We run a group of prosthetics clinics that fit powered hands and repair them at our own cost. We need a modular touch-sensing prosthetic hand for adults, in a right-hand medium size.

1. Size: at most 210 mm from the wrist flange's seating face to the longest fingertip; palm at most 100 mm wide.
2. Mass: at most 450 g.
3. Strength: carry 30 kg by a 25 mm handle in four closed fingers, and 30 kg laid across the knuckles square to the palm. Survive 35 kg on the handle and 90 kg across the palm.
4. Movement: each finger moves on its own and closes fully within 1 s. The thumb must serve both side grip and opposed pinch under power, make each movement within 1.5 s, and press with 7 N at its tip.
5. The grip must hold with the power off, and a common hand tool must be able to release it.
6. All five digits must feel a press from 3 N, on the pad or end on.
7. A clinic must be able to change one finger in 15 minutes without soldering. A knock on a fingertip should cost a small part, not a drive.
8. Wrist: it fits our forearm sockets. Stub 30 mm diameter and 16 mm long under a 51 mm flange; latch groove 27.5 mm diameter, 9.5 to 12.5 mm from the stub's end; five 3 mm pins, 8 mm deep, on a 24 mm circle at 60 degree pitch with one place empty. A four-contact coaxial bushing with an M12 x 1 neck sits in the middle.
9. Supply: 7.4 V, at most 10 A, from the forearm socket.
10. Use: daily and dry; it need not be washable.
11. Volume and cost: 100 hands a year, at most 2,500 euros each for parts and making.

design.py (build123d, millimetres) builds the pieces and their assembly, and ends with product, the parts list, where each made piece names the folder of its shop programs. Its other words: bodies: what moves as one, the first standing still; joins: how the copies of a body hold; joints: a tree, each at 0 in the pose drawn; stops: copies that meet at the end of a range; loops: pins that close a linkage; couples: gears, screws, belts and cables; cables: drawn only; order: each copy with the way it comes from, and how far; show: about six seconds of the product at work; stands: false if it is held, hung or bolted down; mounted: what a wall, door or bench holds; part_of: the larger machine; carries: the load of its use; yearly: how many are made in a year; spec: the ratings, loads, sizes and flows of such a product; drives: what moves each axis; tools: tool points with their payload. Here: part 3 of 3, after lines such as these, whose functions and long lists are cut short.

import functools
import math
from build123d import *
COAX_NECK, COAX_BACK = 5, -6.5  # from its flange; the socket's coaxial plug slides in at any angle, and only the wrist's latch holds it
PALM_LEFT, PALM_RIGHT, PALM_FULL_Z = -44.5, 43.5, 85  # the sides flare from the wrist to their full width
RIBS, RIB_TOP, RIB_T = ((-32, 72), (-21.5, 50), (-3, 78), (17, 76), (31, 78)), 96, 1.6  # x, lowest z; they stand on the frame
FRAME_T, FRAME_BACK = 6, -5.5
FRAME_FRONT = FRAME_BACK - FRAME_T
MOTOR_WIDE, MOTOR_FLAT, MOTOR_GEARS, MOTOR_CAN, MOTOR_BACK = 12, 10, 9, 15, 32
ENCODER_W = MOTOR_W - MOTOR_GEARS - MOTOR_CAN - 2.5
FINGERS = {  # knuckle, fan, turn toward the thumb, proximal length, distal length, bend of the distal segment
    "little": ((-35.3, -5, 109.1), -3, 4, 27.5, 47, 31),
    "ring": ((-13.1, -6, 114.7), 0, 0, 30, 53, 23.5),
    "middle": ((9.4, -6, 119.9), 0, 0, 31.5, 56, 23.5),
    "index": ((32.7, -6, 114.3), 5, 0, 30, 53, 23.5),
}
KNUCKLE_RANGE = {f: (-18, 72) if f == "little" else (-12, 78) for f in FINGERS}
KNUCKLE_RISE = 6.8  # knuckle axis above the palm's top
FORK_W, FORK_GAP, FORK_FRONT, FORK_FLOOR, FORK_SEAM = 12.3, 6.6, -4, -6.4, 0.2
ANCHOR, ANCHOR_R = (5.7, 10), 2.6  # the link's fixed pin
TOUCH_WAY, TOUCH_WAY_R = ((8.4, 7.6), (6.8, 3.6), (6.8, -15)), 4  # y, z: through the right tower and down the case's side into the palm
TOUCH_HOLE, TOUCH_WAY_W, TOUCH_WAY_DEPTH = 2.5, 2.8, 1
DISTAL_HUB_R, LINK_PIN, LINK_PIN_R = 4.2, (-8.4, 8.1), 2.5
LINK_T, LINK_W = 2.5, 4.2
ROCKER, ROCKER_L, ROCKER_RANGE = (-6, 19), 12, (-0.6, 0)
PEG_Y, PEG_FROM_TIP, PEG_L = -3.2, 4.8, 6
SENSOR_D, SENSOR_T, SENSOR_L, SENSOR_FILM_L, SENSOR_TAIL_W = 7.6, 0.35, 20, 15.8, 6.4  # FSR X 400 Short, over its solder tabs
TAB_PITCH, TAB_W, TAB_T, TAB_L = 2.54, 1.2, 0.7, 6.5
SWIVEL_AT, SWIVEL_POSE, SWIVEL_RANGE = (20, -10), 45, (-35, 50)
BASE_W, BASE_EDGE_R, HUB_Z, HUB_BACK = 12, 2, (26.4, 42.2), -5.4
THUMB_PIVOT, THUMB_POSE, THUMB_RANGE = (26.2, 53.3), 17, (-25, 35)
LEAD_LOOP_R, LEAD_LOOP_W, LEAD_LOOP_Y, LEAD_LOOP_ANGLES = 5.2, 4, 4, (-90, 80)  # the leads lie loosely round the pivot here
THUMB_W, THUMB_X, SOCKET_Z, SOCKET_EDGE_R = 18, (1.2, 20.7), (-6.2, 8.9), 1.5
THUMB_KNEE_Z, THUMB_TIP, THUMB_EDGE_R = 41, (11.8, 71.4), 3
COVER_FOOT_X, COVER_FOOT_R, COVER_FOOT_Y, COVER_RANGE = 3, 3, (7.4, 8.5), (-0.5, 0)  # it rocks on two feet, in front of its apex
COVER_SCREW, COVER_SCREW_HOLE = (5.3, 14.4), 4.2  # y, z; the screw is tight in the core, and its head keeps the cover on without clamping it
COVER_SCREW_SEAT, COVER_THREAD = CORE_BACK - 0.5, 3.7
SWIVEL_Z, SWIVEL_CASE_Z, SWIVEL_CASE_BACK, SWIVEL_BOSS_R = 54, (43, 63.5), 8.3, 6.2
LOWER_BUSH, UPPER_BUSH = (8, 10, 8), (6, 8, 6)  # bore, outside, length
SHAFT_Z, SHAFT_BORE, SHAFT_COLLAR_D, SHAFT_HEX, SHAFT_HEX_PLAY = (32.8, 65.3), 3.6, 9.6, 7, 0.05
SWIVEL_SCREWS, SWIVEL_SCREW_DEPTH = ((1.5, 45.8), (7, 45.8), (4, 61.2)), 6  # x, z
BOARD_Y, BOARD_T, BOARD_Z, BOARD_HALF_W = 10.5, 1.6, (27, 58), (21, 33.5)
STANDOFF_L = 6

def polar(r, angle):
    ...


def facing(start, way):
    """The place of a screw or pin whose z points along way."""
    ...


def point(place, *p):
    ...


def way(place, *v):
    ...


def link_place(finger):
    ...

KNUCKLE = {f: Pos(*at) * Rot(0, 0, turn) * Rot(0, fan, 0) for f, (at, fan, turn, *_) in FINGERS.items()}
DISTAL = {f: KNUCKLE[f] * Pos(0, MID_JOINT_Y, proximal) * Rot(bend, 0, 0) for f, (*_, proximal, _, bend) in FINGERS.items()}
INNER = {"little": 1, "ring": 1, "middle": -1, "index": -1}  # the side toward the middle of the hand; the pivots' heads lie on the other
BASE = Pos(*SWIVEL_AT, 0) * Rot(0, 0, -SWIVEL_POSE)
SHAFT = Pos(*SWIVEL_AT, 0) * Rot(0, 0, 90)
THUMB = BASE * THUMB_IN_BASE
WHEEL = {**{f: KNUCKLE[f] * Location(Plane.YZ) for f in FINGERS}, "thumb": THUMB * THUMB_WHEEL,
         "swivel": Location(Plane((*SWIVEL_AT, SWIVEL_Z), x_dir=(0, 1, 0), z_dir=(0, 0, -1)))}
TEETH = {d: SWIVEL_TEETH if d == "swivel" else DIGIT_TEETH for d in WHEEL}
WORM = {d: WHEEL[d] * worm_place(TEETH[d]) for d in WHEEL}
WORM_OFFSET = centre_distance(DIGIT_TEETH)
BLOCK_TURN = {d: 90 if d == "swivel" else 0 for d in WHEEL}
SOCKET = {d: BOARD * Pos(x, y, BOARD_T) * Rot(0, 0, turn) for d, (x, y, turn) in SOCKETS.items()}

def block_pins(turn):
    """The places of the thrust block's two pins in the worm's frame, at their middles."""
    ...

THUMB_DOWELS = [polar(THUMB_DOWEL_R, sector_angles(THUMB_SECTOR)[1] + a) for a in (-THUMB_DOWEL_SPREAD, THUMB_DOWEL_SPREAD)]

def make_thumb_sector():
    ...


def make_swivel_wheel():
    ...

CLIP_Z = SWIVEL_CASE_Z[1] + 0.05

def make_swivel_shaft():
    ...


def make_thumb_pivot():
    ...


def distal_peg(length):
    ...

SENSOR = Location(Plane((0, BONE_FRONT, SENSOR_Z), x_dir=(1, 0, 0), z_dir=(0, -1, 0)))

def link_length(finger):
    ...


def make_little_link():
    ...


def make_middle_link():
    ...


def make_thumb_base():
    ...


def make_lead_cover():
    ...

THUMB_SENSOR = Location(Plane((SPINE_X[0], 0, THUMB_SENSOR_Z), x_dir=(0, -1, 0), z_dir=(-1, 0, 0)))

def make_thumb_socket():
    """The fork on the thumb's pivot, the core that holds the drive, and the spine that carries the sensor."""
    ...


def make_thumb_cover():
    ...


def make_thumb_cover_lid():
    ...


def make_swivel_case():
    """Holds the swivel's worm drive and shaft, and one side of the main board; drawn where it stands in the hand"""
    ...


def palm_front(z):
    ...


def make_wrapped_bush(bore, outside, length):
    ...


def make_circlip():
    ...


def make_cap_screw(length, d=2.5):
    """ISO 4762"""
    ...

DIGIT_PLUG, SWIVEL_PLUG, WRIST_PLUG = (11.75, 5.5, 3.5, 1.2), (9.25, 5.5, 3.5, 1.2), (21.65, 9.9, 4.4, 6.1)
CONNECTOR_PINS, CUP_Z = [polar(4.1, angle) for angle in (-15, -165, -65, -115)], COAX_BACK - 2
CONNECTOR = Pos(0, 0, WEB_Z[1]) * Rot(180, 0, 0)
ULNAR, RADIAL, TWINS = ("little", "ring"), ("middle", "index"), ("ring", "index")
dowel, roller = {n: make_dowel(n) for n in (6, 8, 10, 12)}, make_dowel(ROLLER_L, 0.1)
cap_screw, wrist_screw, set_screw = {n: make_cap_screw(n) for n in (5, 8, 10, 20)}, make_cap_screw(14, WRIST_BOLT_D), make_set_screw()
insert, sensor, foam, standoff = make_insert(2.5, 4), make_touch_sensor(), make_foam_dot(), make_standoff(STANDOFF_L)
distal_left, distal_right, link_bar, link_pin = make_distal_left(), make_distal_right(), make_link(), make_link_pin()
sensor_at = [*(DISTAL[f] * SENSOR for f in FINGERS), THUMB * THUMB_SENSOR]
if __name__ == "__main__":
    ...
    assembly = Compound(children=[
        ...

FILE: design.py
        *[DISTAL[f] * facing((-ROCKER_L / 2, *ROCKER), (1, 0, 0)) * dowel[ROCKER_L] for f in FINGERS],  # Rocker pin
        *[DISTAL[f] * facing((-PEG_L / 2, *distal_peg(FINGERS[f][4])), (1, 0, 0)) * dowel[PEG_L] for f in FINGERS],  # Distal peg
        *[place * sensor for place in sensor_at],  # Touch sensor
        *[place * foam for place in sensor_at],  # Foam dot
        KNUCKLE["little"] * link_place("little") * make_little_link(),  # Little link-1
        *[KNUCKLE[f] * link_place(f) * link_bar for f in TWINS],  # Link
        KNUCKLE["middle"] * link_place("middle") * make_middle_link(),  # Middle link-1
        Location() * make_swivel_case(),  # Swivel case-1
        *[facing((x, FRAME_FRONT, z), (0, -1, 0)) * cap_screw[10] for x, z in SWIVEL_SCREWS],  # Swivel screw

        SHAFT * Pos(0, 0, SWIVEL_CASE_Z[0]) * make_wrapped_bush(*LOWER_BUSH),  # Lower swivel bush-1
        SHAFT * Pos(0, 0, SWIVEL_CASE_Z[1] - UPPER_BUSH[2]) * make_wrapped_bush(*UPPER_BUSH),  # Upper swivel bush-1
        SHAFT * make_swivel_shaft(),  # Swivel shaft-1
        SHAFT * Pos(0, 0, CLIP_Z) * make_circlip(),  # Circlip-1
        WHEEL["swivel"] * make_swivel_wheel(),  # Swivel wheel-1
        BASE * make_thumb_base(),  # Thumb base-1
        BASE * make_lead_cover(),  # Lead cover-1
        WHEEL["thumb"] * make_thumb_sector(),  # Thumb sector-1
        *[WHEEL["thumb"] * Pos(x, y, -BASE_W / 2) * dowel[10] for x, y in THUMB_DOWELS],  # Thumb dowel
        THUMB * make_thumb_socket(),  # Thumb socket-1
        THUMB * facing((0, -THUMB_W / 2, 0), (0, -1, 0)) * make_thumb_pivot(),  # Thumb pivot-1
        THUMB * make_thumb_cover(),  # Thumb cover-1
        THUMB * make_thumb_cover_lid(),  # Thumb cover lid-1
        THUMB * facing((COVER_SCREW_SEAT, *COVER_SCREW), (1, 0, 0)) * make_cap_screw(3, 2),  # Cover screw-1
    ])


# ---------------------------------------------------------------- product

DRIVES = (*FINGERS, "thumb", "swivel")
NUMBER = {d: k for k, d in enumerate(DRIVES, 1)}
X, Y, Z = (1, 0, 0), (0, 1, 0), (0, 0, 1)


def copies(name, *numbers):
    return [f"{name}-{n}" for n in numbers]


def minus(v):
    return tuple(-c for c in v)


def put(names, come_from=None, travel=0):
    names = [names] if isinstance(names, str) else names
    return {"put": names, "from": come_from, "travel": travel} if come_from else {"put": names}


def drive_copies(d):
    k = NUMBER[d]
    motor, n = ("Finger motor", k) if d in FINGERS else (f"{d.title()} motor", 1)
    case = {"thumb": "Thumb socket-1", "swivel": "Swivel case-1"}.get(d) or f"{'Ulnar' if INNER[d] > 0 else 'Radial'} knuckle case-{2 - k % 2}"
    return {"case": case, "worm": f"Worm-{k}", "collar": f"Worm collar-{k}", "screw": f"Worm set screw-{k}", "motor": f"{motor}-{n}",
            "shaft": f"{motor} shaft-{n}", "bush": f"Tip bush-{k}", "block": f"Thrust block-{k}", "pins": copies("Block pin", 2 * k - 1, 2 * k),
            "bearing": [f"Thrust bearing {washer} washer-{k}" for washer in ("shaft", "housing")],
            "wheel": {"thumb": "Thumb sector-1", "swivel": "Swivel wheel-1"}.get(d, f"Finger sector-{k}")}


def finger_copies(f):
    k, twin = NUMBER[f], {"ring": 1, "index": 2}.get(f)
    return {"link": f"Link-{twin}" if twin else f"{f.title()} link-1",
            "plates": copies("Plate", 2 * twin - 1, 2 * twin) if twin else copies(f"{f.title()} plate", 1, 2),
            "proximal": [f"{f.title()} proximal {hand}-1" for hand in ("left", "right")],
            "distal": [f"Distal {hand}-{twin}" if twin else f"{f.title()} distal {hand}-1" for hand in ("left", "right")],
            "rollers": copies("Sector roller", 3 * k - 2, 3 * k - 1, 3 * k), "pegs": [f"Rocker pin-{k}", f"Distal peg-{k}"],
            "knuckle pivot": f"Knuckle pivot-{k}", "mid pivot": f"Mid joint pivot-{k}", "anchor pin": f"Anchor pin-{k}", "link pin": f"Link pin-{k}",
            "bone": f"Distal bone-{k}", "sensor": f"Touch sensor-{k}", "foam": f"Foam dot-{k}",
            "retainer": "Long retaining screw-1" if f == "little" else f"Retaining screw-{k - 1}"}


DRIVE, FINGER = {d: drive_copies(d) for d in DRIVES}, {f: finger_copies(f) for f in FINGERS}
AXIS = {**{f: f"{f} knuckle" for f in FINGERS}, "thumb": "thumb flex", "swivel": "thumb swivel"}
THUMB_DOWEL_COPIES, COVER_COPIES, SWIVEL_BUSHES = copies("Thumb dowel", 1, 2), ["Thumb cover-1", "Thumb cover lid-1"], ["Lower swivel bush-1", "Upper swivel bush-1"]
BOARD_SOCKETS, PLUGS = ([*copies(f"Digit {half}", 1, 2, 3, 4, 5), f"Swivel {half}-1", f"Supply {half}-1"] for half in ("socket", "plug"))
CONNECTOR_COPIES = [f"Wrist connector {part}-1" for part in ("shell", "insert", "pins")]

bodies = {"palm": ["Frame-1"],
          "thumb base": ["Thumb base-1", "Lead cover-1", "Swivel shaft-1", "Circlip-1", "Swivel wheel-1", "Thumb sector-1", *THUMB_DOWEL_COPIES],
          "thumb": ["Thumb socket-1", "Thumb pivot-1", "Cover screw-1", "Touch sensor-5", "Foam dot-5",
                    *(DRIVE["thumb"][part] for part in ("motor", "bush", "block")), *DRIVE["thumb"]["pins"], DRIVE["thumb"]["bearing"][1]],
          "thumb tip": COVER_COPIES}
joints = [{"name": AXIS["swivel"], "type": "hinge", "on": "palm", "moves": "thumb base", "at": point(BASE, 0, 0, SWIVEL_Z), "axis": minus(Z),
           "range": SWIVEL_RANGE},
          {"name": AXIS["thumb"], "type": "hinge", "on": "thumb base", "moves": "thumb", "at": point(THUMB, 0, 0, 0), "axis": way(THUMB, *minus(Y)),
           "range": THUMB_RANGE},
          {"name": "thumb touch", "type": "hinge", "on": "thumb", "moves": "thumb tip", "at": point(THUMB, COVER_FOOT_X, 0, SOCKET_Z[1]),
           "axis": way(THUMB, *minus(Y)), "range": COVER_RANGE, "holds_by": ["Foam dot-5", "Thumb cover-1"]}]
stops = [{"joint": AXIS["thumb"], "at": THUMB_RANGE[0], "between": ["Thumb socket-1", "Thumb base-1"]},
         {"joint": AXIS["swivel"], "at": SWIVEL_RANGE[0], "between": ["Thumb base-1", "Swivel case-1"]}]
joins = [*([insert, "Palm shell-1", "press"] for insert in copies("Insert", 1, 2, 3)),  # the knurled inserts are melted in
         *([insert, "Thumb panel-1", "press"] for insert in copies("Insert", 4, 5)),
         [*CONNECTOR_COPIES[1::-1], "press"],
         *([pin, "Frame-1", "press"] for pin in copies("Cradle dowel", 1, 2, 3, 4)),
         *([socket, "Main board-1", "solder"] for socket in BOARD_SOCKETS),
         *([plug, socket, "press"] for plug, socket in zip(PLUGS, BOARD_SOCKETS)),  # held by their contacts and locks
         *([pin, "Thumb base-1", "press"] for pin in (*THUMB_DOWEL_COPIES, "Swivel shaft-1")),
         *([bush, "Swivel case-1", "press"] for bush in SWIVEL_BUSHES), ["Lead cover-1", "Thumb base-1", "glue"], [*COVER_COPIES, "glue"],
         ["Touch sensor-5", "Thumb socket-1", "glue"], ["Foam dot-5", "Touch sensor-5", "glue"]]
loops, couples = [], []
for f, c in FINGER.items():
    bodies[f"{f} proximal"] = [*c["proximal"], *c["plates"], DRIVE[f]["wheel"], *c["rollers"], c["mid pivot"]]
    bodies[f"{f} distal"] = [c["bone"], c["sensor"], c["foam"], c["link pin"]]
    bodies[f"{f} tip"] = [*c["distal"], *c["pegs"]]
    bodies[f"{f} link"] = [c["link"]]
    axis = way(KNUCKLE[f], *X)
    joints += [{"name": AXIS[f], "type": "hinge", "on": "palm", "moves": f"{f} proximal", "at": point(KNUCKLE[f], 0, 0, 0), "axis": axis,
                "range": KNUCKLE_RANGE[f]},
               {"name": f"{f} mid joint", "type": "hinge", "on": f"{f} proximal", "moves": f"{f} distal", "at": point(DISTAL[f], 0, 0, 0),
                "axis": axis},
               {"name": f"{f} link", "type": "hinge", "on": "palm", "moves": f"{f} link", "at": point(KNUCKLE[f], 0, *ANCHOR), "axis": axis},
               {"name": f"{f} touch", "type": "hinge", "on": f"{f} distal", "moves": f"{f} tip", "at": point(DISTAL[f], 0, *ROCKER), "axis": axis,
                "range": ROCKER_RANGE, "holds_by": [c["foam"], c["distal"][0]]}]
    loops.append({"between": [f"{f} link", f"{f} distal"], "at": point(DISTAL[f], 0, *LINK_PIN), "axis": axis})
    joins += [[*c["proximal"], "glue"], [*c["distal"], "glue"], [c["sensor"], c["bone"], "glue"], [c["foam"], c["sensor"], "glue"],
              [c["anchor pin"], DRIVE[f]["case"], "press"], [c["link pin"], c["bone"], "press"],
              [c["mid pivot"], c["proximal"][INNER[f] < 0], "press"],
              *([plate, shell, "glue"] for plate, shell in zip(c["plates"], c["proximal"])),
              *([roller, plate, "press"] for roller in c["rollers"] for plate in c["plates"]),
              *([roller, DRIVE[f]["wheel"], "glue"] for roller in c["rollers"]),  # retaining compound takes up their play in the hardened sector
              *([pin, shell, "press"] for pin in c["pegs"] for shell in c["distal"])]
for d, c in DRIVE.items():
    bodies[f"{d} worm"] = [c["worm"], c["collar"], c["screw"], c["shaft"], c["bearing"][0]]
    joints.append({"name": f"{d} worm", "type": "hinge", "on": "thumb" if d == "thumb" else "palm", "moves": f"{d} worm",
                   "at": point(WORM[d], 0, 0, 0), "axis": way(WORM[d], *Z)})
    couples.append({"follows": f"{d} worm", "drive": AXIS[d], "ratio": -TEETH[d], "between": [c["worm"], c["wheel"]]})
    joins += [[part, c["case"], "press"] for part in (c["bush"], *c["pins"])]


def drive_group(d):
    c, below = DRIVE[d], way(WORM[d], *minus(Z))
    return {"group": f"{d} drive", "steps": [put(c["worm"]), put(c["bearing"], below, 15), put(c["block"], below, 11), put(c["collar"], below, 6),
                                             put([c["motor"], c["shaft"]], below, 12), put(c["screw"], way(WORM[d], *Y), 6)]}


def drive_steps(d, travel):
    """Bush and drive go up the case's bore, and two pins shut them in."""
    c, below = DRIVE[d], way(WORM[d], *minus(Z))
    return [put(c["case"]), put(c["bush"], below, travel), put(f"@{d} drive", below, travel),
            put(c["pins"], way(WORM[d] * block_pins(BLOCK_TURN[d])[0], *minus(Z)), 18)]


def finger_groups(f):
    c, right = FINGER[f], way(KNUCKLE[f], *X)
    outer, pad = way(KNUCKLE[f], -INNER[f], 0, 0), way(DISTAL[f], *minus(Y))
    return [drive_group(f),
            {"group": f"{f} skeleton", "steps": [put(DRIVE[f]["wheel"]), put(c["rollers"], right, 8), put(c["plates"][0], minus(right), 4),
                                                 put(c["plates"][1], right, 4)]},
            {"group": f"{f} proximal", "steps": [put(c["proximal"][0]), put(f"@{f} skeleton", right, 10), put(c["proximal"][1], right, 10)]},
            {"group": f"{f} bone", "steps": [put(c["bone"]), put(c["sensor"], pad, 6), put(c["foam"], pad, 4)]},
            {"group": f"{f} distal", "steps": [put(c["distal"][0]), put(c["pegs"], right, 10), put(f"@{f} bone", right, 14),
                                               put(c["distal"][1], right, 12)]},
            {"group": f"{f} module", "steps": [*drive_steps(f, 36),
                                               {"put": [f"@{f} proximal"], "path": [way(KNUCKLE[f], 0, y, z) for y, z in PROXIMAL_WAY]},
                                               put(c["knuckle pivot"], outer, 16), put(c["link"], way(KNUCKLE[f], *LINK_WAY), 34),
                                               put(c["anchor pin"], right, 16), put(f"@{f} distal", way(KNUCKLE[f], *Z), 25),
                                               put(c["mid pivot"], outer, 20), put(c["link pin"], outer, 16)]}]


PROXIMAL_WAY, LINK_WAY = ((-1.7, 0.3), (-0.4, 3), (-6, 24)), (0, -0.35, 1)
THUMB_SIDE, THUMB_UP, THUMB_OUT = way(THUMB, *Y), way(THUMB, *Z), way(THUMB, *X)
# Set screws, pivot screws and all screws into metal go in with medium threadlocker.
# The thumb's leads are drawn through base and shaft before their contacts go into the plug; all its joints are soldered before the cover goes on.
order = [
    *(group for f in FINGERS for group in finger_groups(f)), drive_group("swivel"), drive_group("thumb"),
    {"group": "swivel case", "steps": [put("Swivel case-1"), put(SWIVEL_BUSHES[0], minus(Z), 12), put(SWIVEL_BUSHES[1], Z, 10),
                                       *drive_steps("swivel", 32)[1:], put("Swivel wheel-1", minus(Y), 20)]},
    {"group": "thumb base", "steps": [put("Thumb base-1"), put("Swivel shaft-1", Z, 32),
                                      put("Thumb sector-1", way(BASE, *X), 16), put(THUMB_DOWEL_COPIES, minus(THUMB_SIDE), 14),
                                      put("Lead cover-1", THUMB_SIDE, 4)]},
    {"group": "thumb socket", "steps": [*drive_steps("thumb", 70), put("Touch sensor-5", minus(THUMB_OUT), 6), put("Foam dot-5", minus(THUMB_OUT), 4)]},
    {"group": "thumb cover", "steps": [put(COVER_COPIES[0]), put(COVER_COPIES[1], minus(THUMB_SIDE), 8)]},
    {"group": "panel", "steps": [put("Thumb panel-1"), put(copies("Insert", 4, 5), Y, 8)]},
    {"group": "palm shell", "steps": [put("Palm shell-1"), put(copies("Insert", 1, 2, 3), Y, 18)]},
    {"group": "board", "steps": [put("Main board-1"), put(BOARD_SOCKETS, Y, 8)]},
    {"group": "core", "steps": [put("Frame-1"), put(copies("Cradle dowel", 2, 3, 4), Y, 10), put("Cradle dowel-1", way(KNUCKLE["little"], *Y), 10),
                                put("@swivel case", Y, 20), put(copies("Swivel screw", 1, 2, 3), minus(Y), 16),
                                put("@panel", minus(Y), 30), put(copies("Shell screw", 4, 5), Y, 12),
                                put("@thumb base", minus(Z), 46), put("Circlip-1", Z, 6)]},
    put("Wrist-1"), put(CONNECTOR_COPIES, Z, 26), put("Wrist connector nut-1", minus(Z), 12), put("@core", Z, 20),
    put(copies("Wrist screw", 1, 2), Y, 18),
    put("@palm shell", minus(Y), 60), put(copies("Shell screw", 1, 2, 3), Y, 12), put("Board post-1", Y, 10),
    put("@board", Y, 15), put(copies("Standoff", 1, 2), Y, 10), put("Little finger shim-1", way(KNUCKLE["little"], *Y), 15),
    *(step for f in FINGERS for step in (put(f"@{f} module", way(KNUCKLE[f], *Y), 40), put(FINGER[f]["retainer"], way(KNUCKLE[f], *Y), 25))),
    *(put(plug, way(SOCKET[d], *Y), 8.5 if d == "wrist" else 4) for plug, d in zip(PLUGS, (*DRIVES, "wrist"))),
    put("Backplate-1", Y, 45), put([*copies("Long backplate screw", 1, 2, 3), *copies("Short backplate screw", 1, 2)], Y, 28),
    put("@thumb socket", THUMB_OUT, 25), put("Thumb pivot-1", minus(THUMB_SIDE), 20), put("@thumb cover", THUMB_UP, 56),
    put("Cover screw-1", THUMB_OUT, 8),
]


def on(body, place, *points):
    return [(body, Vector(point(place, *p))) for p in points]


def leads(cores, side, start, first, stations, last, end):
    """Cores (d, colour, u, v) that run together through stations (body, point), u along side and v square to it. Each leaves its own terminal
    of first along start, and arrives at its own of last along end."""
    middle = lambda terminals: sum((p for _, p in terminals), Vector()) / len(terminals)
    spots = [middle(first), *(p for _, p in stations), middle(last)]
    ways = [((b - a).normalized() + (c - b).normalized()).normalized() for a, b, c in zip(spots, spots[1:], spots[2:])]
    squares = [along.cross(Vector(side)).normalized() for along in ways]
    return [{"d": d, "finish": f"{colour} plastic",
             "through": [[body0, tuple(p0), start],
                         *([body, tuple(p + square.cross(along) * u + square * v), tuple(along)] for (body, p), along, square in zip(stations, ways, squares)),
                         [body1, tuple(p1), end]]} for (d, colour, u, v), (body0, p0), (body1, p1) in zip(cores, first, last)]


def plug_pins(d, *pins):
    """The backs of a plug's contacts, by their numbers."""
    (_, _, height, grip), count, pitch = {"wrist": (WRIST_PLUG, 6, -3), "swivel": (SWIVEL_PLUG, 6, 1.25)}.get(d, (DIGIT_PLUG, 8, 1.25))
    return on("palm", SOCKET[d], *((((count + 1) / 2 - pin) * pitch, grip, height / 2) for pin in pins))


# All cores are stranded, and the edges that they pass are broken. The motor's two poles are AWG 26 and the encoder's four cores AWG 30, in PTFE.
# The sensor's two are extra-flexible AWG 32 in silicone, which the potting holds. All crimp in a PicoBlade contact.
MOTOR_CORES = ((0.9, "red"), (0.9, "black"), (0.6, "green"), (0.6, "blue"), (0.6, "yellow"), (0.6, "white"))
PAD_U = [1.2 * (k - 2.5) for k in range(6)]  # along the encoder's edge
RIBBON = [(d, colour, u, 0) for (d, colour), u in zip(MOTOR_CORES, PAD_U)]
TOUCH_PAIR = ((0.6, "black", 0, -0.3), (0.6, "black", 0, 0.3))
THUMB_BUNDLE = [(d, colour, u, v) for (d, colour), (u, v) in zip((*MOTOR_CORES, (0.6, "grey"), (0.6, "violet")),
                                                                 ((0, 0.46), (0, -0.46), *((u, v) for v in (0.7, 0, -0.7) for u in (0.76, -0.76))))]


def tabs(body, sensor):
    return on(body, sensor, *((side * TAB_PITCH / 2, SENSOR_D / 2 - SENSOR_L, SENSOR_T / 2) for side in (-1, 1)))


def motor_leads(f):
    pads = on("palm", WORM[f], *((u - 1.2, MOTOR_WIDE / 2, ENCODER_W) for u in PAD_U))
    return leads(RIBBON, X, way(WORM[f], 0.8 * (f == "little"), 0.4, -1), pads, [], plug_pins(f, 1, 2, 3, 4, 5, 6), minus(Z))


def touch_leads(f):
    """From the sensor's tabs through the bone, in a bight at the mid joint, and bonded along the link. A free bight, 16 long where the closed finger
    needs 13.5, lies behind the anchor pin between the towers; from the tower's hole on they are potted in the case's groove."""
    x, length, sunk = LINK_T / 2 + 0.4, link_length(f), FORK_W / 2 - TOUCH_WAY_DEPTH + 0.4
    (hole_y, hole_z), (groove_y, knee_z), (_, end_z) = TOUCH_WAY
    in_bone = on(f"{f} distal", DISTAL[f], (0.6, -7.2, 14.9), (1.2, -4.9, 12.4))
    bight = on(f"{f} distal", DISTAL[f], (x, -4.2, 10), (x, -1.8, 8.7), (x, 0.2, 7), (x, -0.2, 4.6), (x, -2.2, 3.1))
    on_link = on(f"{f} link", KNUCKLE[f] * link_place(f), (length - 11.5, 2.6, -0.4), (length - 16, 3.6, -0.4), (7.5, 4, -0.4))
    knuckle_bight = [*on(f"{f} link", KNUCKLE[f], (x, 8, 17.3), (x, 10.1, 15.1)), *on("palm", KNUCKLE[f], (x, 11.3, 12), (1.8, 10.7, 9.4), (2.8, 9.2, 8.2))]
    in_case = on("palm", KNUCKLE[f], (4.4, hole_y, hole_z - 0.3), (sunk, hole_y - 0.8, hole_z - 2), (sunk, groove_y, knee_z - 1), (sunk, groove_y, -4),
                 (sunk, groove_y, end_z + 3))
    in_palm = on("palm", KNUCKLE[f], (6.7, 7.8, end_z - 0.5), (6.9, 14, -19.5), (6.2, 18.2, -23), (3.6, 19.4, -28), (3.6, 19.4, ENCODER_W + 4))
    return leads(TOUCH_PAIR, way(KNUCKLE[f], *X), way(DISTAL[f], 0, 0.8, -1), tabs(f"{f} distal", DISTAL[f] * SENSOR),
                 [*in_bone, *bight, *on_link, *knuckle_bight, *in_case, *in_palm], plug_pins(f, 7, 8), minus(Z))


def wrist_leads():
    """From the connector's cups to the plug; each pole of the supply has two cores of AWG 20 and two pins, for 9 A."""
    cups = on("palm", CONNECTOR, *((x, y, CUP_Z) for x, y in CONNECTOR_PINS))
    return [core for cup, pins, colour in zip(cups, ((1, 2), (5, 6), (3,), (4,)), ("black", "red", "blue", "yellow")) for end in plug_pins("wrist", *pins)
            for core in leads([(1.4, colour, 0, 0)], X, (0, 0.3, 1), [cup], on("palm", Location(), (0.8 * end[1].X, BOARD_Y + 1.4, BOARD_Z[0] - 1.7)), [end], Z)]


def swivel_leads():
    pads = on("palm", WORM["swivel"], *((-u, MOTOR_WIDE / 2, ENCODER_W) for u in PAD_U))
    return [core for (d, colour), pad, end in zip(MOTOR_CORES, pads, plug_pins("swivel", 1, 2, 3, 4, 5, 6))
            for core in leads([(d, colour, 0, 0)], Z, (-1, 0.1, -0.6), [pad], on("palm", Pos(0, 0, end[1].Z), (-32.6, 8.2, 3.4), (-36, 10.8, 1.2)), [end], X)]


def thumb_leads():
    """Eight cores in a bundle 2.7 across: down the core, loosely round the pivot, through the base and up its hollow shaft."""
    pads, (x, z), y = on("thumb", THUMB, *((WORM_OFFSET - 1.5 + u, MOTOR_WIDE / 2, -ENCODER_W) for u in PAD_U)), THUMB_PIVOT, LEAD_LOOP_Y + 1.15
    in_thumb = on("thumb", THUMB, (5, 5.9, 33), (4.9, 5.8, 26), (4.9, y, 11))
    in_base = on("thumb base", BASE, *((x + dx, y, z + dz) for dx, dz in (polar(LEAD_LOOP_R + 0.4, a) for a in (0, -45))), (x - 1, y, z - LEAD_LOOP_R),
                 (20.8, y, 46.9), (19.2, 4, 43.6), (19, 3.7, 40), (16.4, 3.6, 36.2), (13, 2.2, 32.8), (9, 0.6, 30), (3.4, 0, 29.5), (0, 0, 32.4), (0, 0, 38),
                 (0, 0, 44), (0, 0, SWIVEL_Z), (0, 0, SHAFT_Z[1] - 1))
    in_palm = on("palm", Location(), (19.8, -8.8, 68.4), (18.5, -3, 69.8), (17.4, 7, 69.4), (14.4, 13, 66))
    run, from_tabs = [*in_thumb, *in_base, *in_palm], on("thumb", THUMB, (4, 2.6, 35.5), (4, 5.6, 30.5))
    return [*leads(THUMB_BUNDLE[:6], THUMB_SIDE, way(THUMB, -0.4, 0.3, -1), pads, run, plug_pins("thumb", 1, 2, 3, 4, 5, 6), minus(Z)),
            *leads(THUMB_BUNDLE[6:], THUMB_SIDE, way(THUMB, -0.1, 0.2, -1), tabs("thumb", THUMB * THUMB_SENSOR), [*from_tabs, *run[1:]],
                   plug_pins("thumb", 7, 8), minus(Z))]


# Rails: 7.4 V from the cells and switch in the forearm socket, through the 10 A coaxial bushing, two 5 A pins a pole and a 10 A fuse: all six drives
# at their limit take 8.8 A. 3.3 V, 50 mA, from the board's regulator. The cells' protection and charging are in the socket.
# Motors: a DRV8231A each (U2 to U7: little, ring, middle, thumb, index, swivel), limited to 1.47 A; U1 reads their currents through the multiplexer
# U8, and each encoder on two inputs.
# Touch sensors: between ground and an analogue input with a 10 k pull-up, on pins 7 and 8 of the digit's plug, so that no rail runs into a finger.
# The wrist's other two rings are the I2C bus to the socket's muscle sensors and haptics.
# Homes: each drive opens at a fifth of its current until it stalls: a finger on its tower, the thumb on the base's chin, the swivel on the case's lug.
# The worms hold without power, so there is no brake; the switch in the socket cuts all drives, and U1's watchdog lets the drivers sleep.
# Without power, a 2 mm hex key in a worm's tip winds its digit open: behind a bent finger's knuckle, and under the thumb's socket.
cables = [*wrist_leads(), *(core for f in FINGERS for core in (*motor_leads(f), *touch_leads(f))), *swivel_leads(), *thumb_leads()]


def made(name, material, finish, **more):
    return {name: {"folder": name.lower().replace(" ", "_"), "material": material, "finish": finish, **more}}


def bought(name, what, **more):
    return {name: {"bought": what, **more}}


def thread(male, d, pitch, z0, z1):
    return {"male": male, "d": d, "pitch": pitch, "from": (0, 0, z0), "to": (0, 0, z1)}


BLACK_PRINTS = ["Palm shell", "Thumb panel", "Backplate", "Thumb cover", "Thumb cover lid", "Distal bone",
                *(f"{name} {hand}" for name in (*(f"{f.title()} proximal" for f in FINGERS), "Little distal", "Distal", "Middle distal")
                  for hand in ("left", "right"))]
WHITE_METAL = ["Thumb base", "Thumb socket", "Ulnar knuckle case", "Radial knuckle case", "Little link", "Link", "Middle link"]
COAX = "coaxial bushing for a quick-disconnect prosthetic wrist, 4 contacts, 12 V, 10 A"
MOTORS = {"Finger": "100:1, 330 rpm, 0.157 N m", "Thumb": "210:1, 160 rpm, 0.275 N m", "Swivel": "50:1, 650 rpm, 0.073 N m"}
CONNECTORS = {"Digit": ("Molex PicoBlade 53048-0810 socket, 8 pins, 1.5 A a pin", "Molex PicoBlade 51021-0800 plug, 8 pins", 0.3),
              "Swivel": ("Molex PicoBlade 53048-0610 socket, 6 pins, 1.5 A a pin", "Molex PicoBlade 51021-0600 plug, 6 pins", 0.25),
              "Supply": ("Molex Micro-Fit 43650-0600 socket, 6 pins, 5 A a pin", "Molex Micro-Fit 43645-0600 plug, 6 pins", 1.3)}
pieces = {}
for entry in (
    *(made(name, "PETG", "black plastic") for name in BLACK_PRINTS), made("Lead cover", "PETG", "white plastic"),
    *(made(name, "aluminium 7075-T6", "white paint") for name in WHITE_METAL),
    made("Wrist", "aluminium 7075-T6", "aluminium"),  # paint would narrow its keyways
    made("Frame", "aluminium 7075-T6", "black paint"), made("Swivel case", "aluminium 6061-T6", "aluminium"),
    *(made(name, "stainless steel 420", "stainless steel") for name in ("Knuckle pivot", "Mid joint pivot", "Thumb pivot", "Link pin")),
    made("Worm", "case-hardening steel 16MnCr5", "steel"), *(made(name, "stainless steel 303", "stainless steel") for name in ("Worm collar", "Swivel shaft")),
    *(made(name, "phosphor bronze", "bronze") for name in ("Tip bush", "Thrust block")),
    *(made(name, "case-hardening steel 16MnCr5", "blackened steel") for name in ("Finger sector", "Thumb sector", "Swivel wheel")),
    made("Little finger shim", "aluminium 6061-T6", "aluminium"),
    *(made(name, "spring steel", "blackened steel") for name in ("Little plate", "Plate", "Middle plate")),
    made("Main board", "FR4", "green plastic"),
    *(bought(name, what) for name, what in (
        ("Wrist screw", "ISO4762 M5x14"), ("Shell screw", "ISO4762 M2.5x10"), ("Long backplate screw", "ISO4762 M2.5x20"),
        ("Short backplate screw", "ISO4762 M2.5x5"), ("Retaining screw", "ISO4762 M2.5x8"), ("Long retaining screw", "ISO4762 M2.5x10"),
        ("Swivel screw", "ISO4762 M2.5x10"), ("Cover screw", "ISO4762 M2x3"), ("Worm set screw", "ISO4026 M2x3"), ("Insert", "INSERT M2.5x4"),
        ("Cradle dowel", "ISO2338 2x8"), ("Block pin", "ISO2338 2x8"), ("Distal peg", "ISO2338 2x6"), ("Rocker pin", "ISO2338 2x12"))),
    *(bought(name, f"hardened dowel pin ISO 8734, 2 m6 x {length}", material="bearing steel", finish="steel", grams=round(0.0245 * length, 2))
      for name, length in (("Anchor pin", 12), ("Thumb dowel", 10))),
    bought("Sector roller", "needle roller DIN 5402, 2 x 6.3", material="bearing steel", finish="steel", grams=0.15),
    *(bought(name, f"male-female hexagon standoff M2.5 x {length:g} + 6, 5 across flats, aluminium", material="aluminium", finish="aluminium", grams=grams,
             threads=[thread(True, 2.5, 0.45, -0.7, -6), thread(False, 2.5, 0.45, length, length - min(length - 2, 6))])
      for name, length, grams in (("Standoff", STANDOFF_L, 0.37), ("Board post", BOARD_Y - FRAME_BACK, 0.93))),
    *(bought(f"{name} motor{part}", f"N20 gear motor 6 V 1.5 A with magnetic encoder, {rating}", material="steel", finish=finish, grams=grams)
      for name, rating in MOTORS.items() for part, finish, grams in (("", "zinc steel", 10.5), (" shaft", "steel", 1.5))),
    *(bought(f"Thrust bearing {washer} washer", "F5-10M thrust ball bearing 5 x 10 x 4", material="bearing steel", finish="steel", grams=grams)
      for washer, grams in (("shaft", 0.75), ("housing", 0.5))),
    *(bought(name, "wrapped steel and PTFE bush {} x {} x {}".format(*sizes), material="steel", finish="zinc steel", grams=grams)
      for name, sizes, grams in (("Lower swivel bush", LOWER_BUSH, 1.7), ("Upper swivel bush", UPPER_BUSH, 1))),
    bought("Circlip", "shaft circlip DIN 471 6 x 0.7, groove 5.7 x 0.8", material="spring steel", finish="blackened steel", grams=0.14, flexible=True),
    *(bought(f"{name} {half}", what, material="PA66", finish="#e8e0c8 plastic", grams=grams) for name, (*pair, grams) in CONNECTORS.items()
      for half, what in zip(("socket", "plug"), pair)),
    bought("Touch sensor", "FSR X 400 short force sensor, 3.3 V 1 mA, 0.3 to 50 N", material="PET", finish="dark grey plastic", grams=0.1),
    bought("Foam dot", "self-adhesive polyurethane foam dot 5 x 0.8", material="foam", finish="black foam", grams=0.01),
    bought("Wrist connector shell", COAX, material="zinc alloy", finish="nickel", grams=4.5, threads=[thread(True, 12, 1, 0, COAX_NECK)]),
    bought("Wrist connector insert", COAX, material="PA66", finish="black plastic", grams=0.7),
    bought("Wrist connector pins", COAX, material="brass", finish="brass", grams=0.8),
    bought("Wrist connector nut", "nut M12 x 1 of the coaxial bushing", material="brass", finish="nickel", grams=1, threads=[thread(False, 12, 1, 0, 2)]),
):
    pieces |= entry

# Rated and peak N m, and degrees a second at 7.4 V, behind the worm, which passes 0.43 of the motor's torque at a friction of 0.1
RATINGS = {**{f: (0.45, 1.5, 106) for f in FINGERS}, "thumb": (0.65, 2.2, 48), "swivel": (0.15, 0.5, 196)}
LIFT_KG, HOOK_NEWTONS, CRUSH_NEWTONS = 30, 343, 883  # on four fingers; across the palm
HANDLE_Z, HOOK_TORQUE = KNUCKLE_RISE + 25 / 2, 3  # a 25 mm handle lies between the palm and the curled distal segments; N m on a knuckle under 35 kg


def fingers_at(*angles):
    return dict(zip((AXIS[f] for f in FINGERS), angles))


product = {
    "name": "Modular touch-sensing prosthetic hand",
    "yearly": 100,
    "pieces": pieces, "bodies": bodies, "joins": joins, "joints": joints, "stops": stops, "loops": loops, "couples": couples,
    "drives": [{"joint": AXIS[d], "by": [c["motor"], c["shaft"]], **dict(zip(("rated", "peak", "speed"), RATINGS[d]))} for d, c in DRIVE.items()],
    "tools": [*({"on": c["proximal"][0], "at": point(KNUCKLE[f], 0, 0, HANDLE_Z), "payload_kg": LIFT_KG / len(FINGERS)} for f, c in FINGER.items()),
              {"on": "Thumb cover-1", "at": point(THUMB, THUMB_X[0], 0, THUMB_TIP[1]), "payload_kg": 0.7}],  # the thumb's rated pinch
    "cables": cables, "order": order,
    "show": [{"move": {**fingers_at(-12, -12, -12, -12), "thumb flex": -22, "thumb swivel": -35}, "seconds": 0.8},
             {"move": {**fingers_at(60, 50, 35, 35), "thumb flex": 15, "thumb swivel": 45}, "seconds": 1.4},
             {"move": {**fingers_at(0, 0, 0, 0), "thumb flex": 0, "thumb swivel": -20}, "seconds": 1},
             {"move": {**fingers_at(70, 75, 75, 75), "thumb flex": 10}, "seconds": 1.4},
             {"move": {**fingers_at(0, 0, 0, 0), "thumb flex": 0, "thumb swivel": 0}, "seconds": 1.2}],
    "stands": False, "mounted": ["Wrist-1"], "part_of": "forearm socket",
    "carries": [{"on": [half for c in FINGER.values() for half in c["proximal"]], "newtons": HOOK_NEWTONS, "way": Z},
                {"on": [DRIVE[f]["case"] for f in FINGERS], "newtons": round(9.81 * LIFT_KG), "way": Y}],
    "spec": {"grams": 450, "volts": 7.4,
             "loads": [*({"joint": AXIS[d], "newton_metres": HOOK_TORQUE if d in FINGERS else RATINGS[d][1]} for d in DRIVES),
                       {"on": "Palm shell-1", "newtons": CRUSH_NEWTONS, "way": Y, "at": (RIBS[2][0], palm_front(PALM_FULL_Z), PALM_FULL_Z)}]},
}
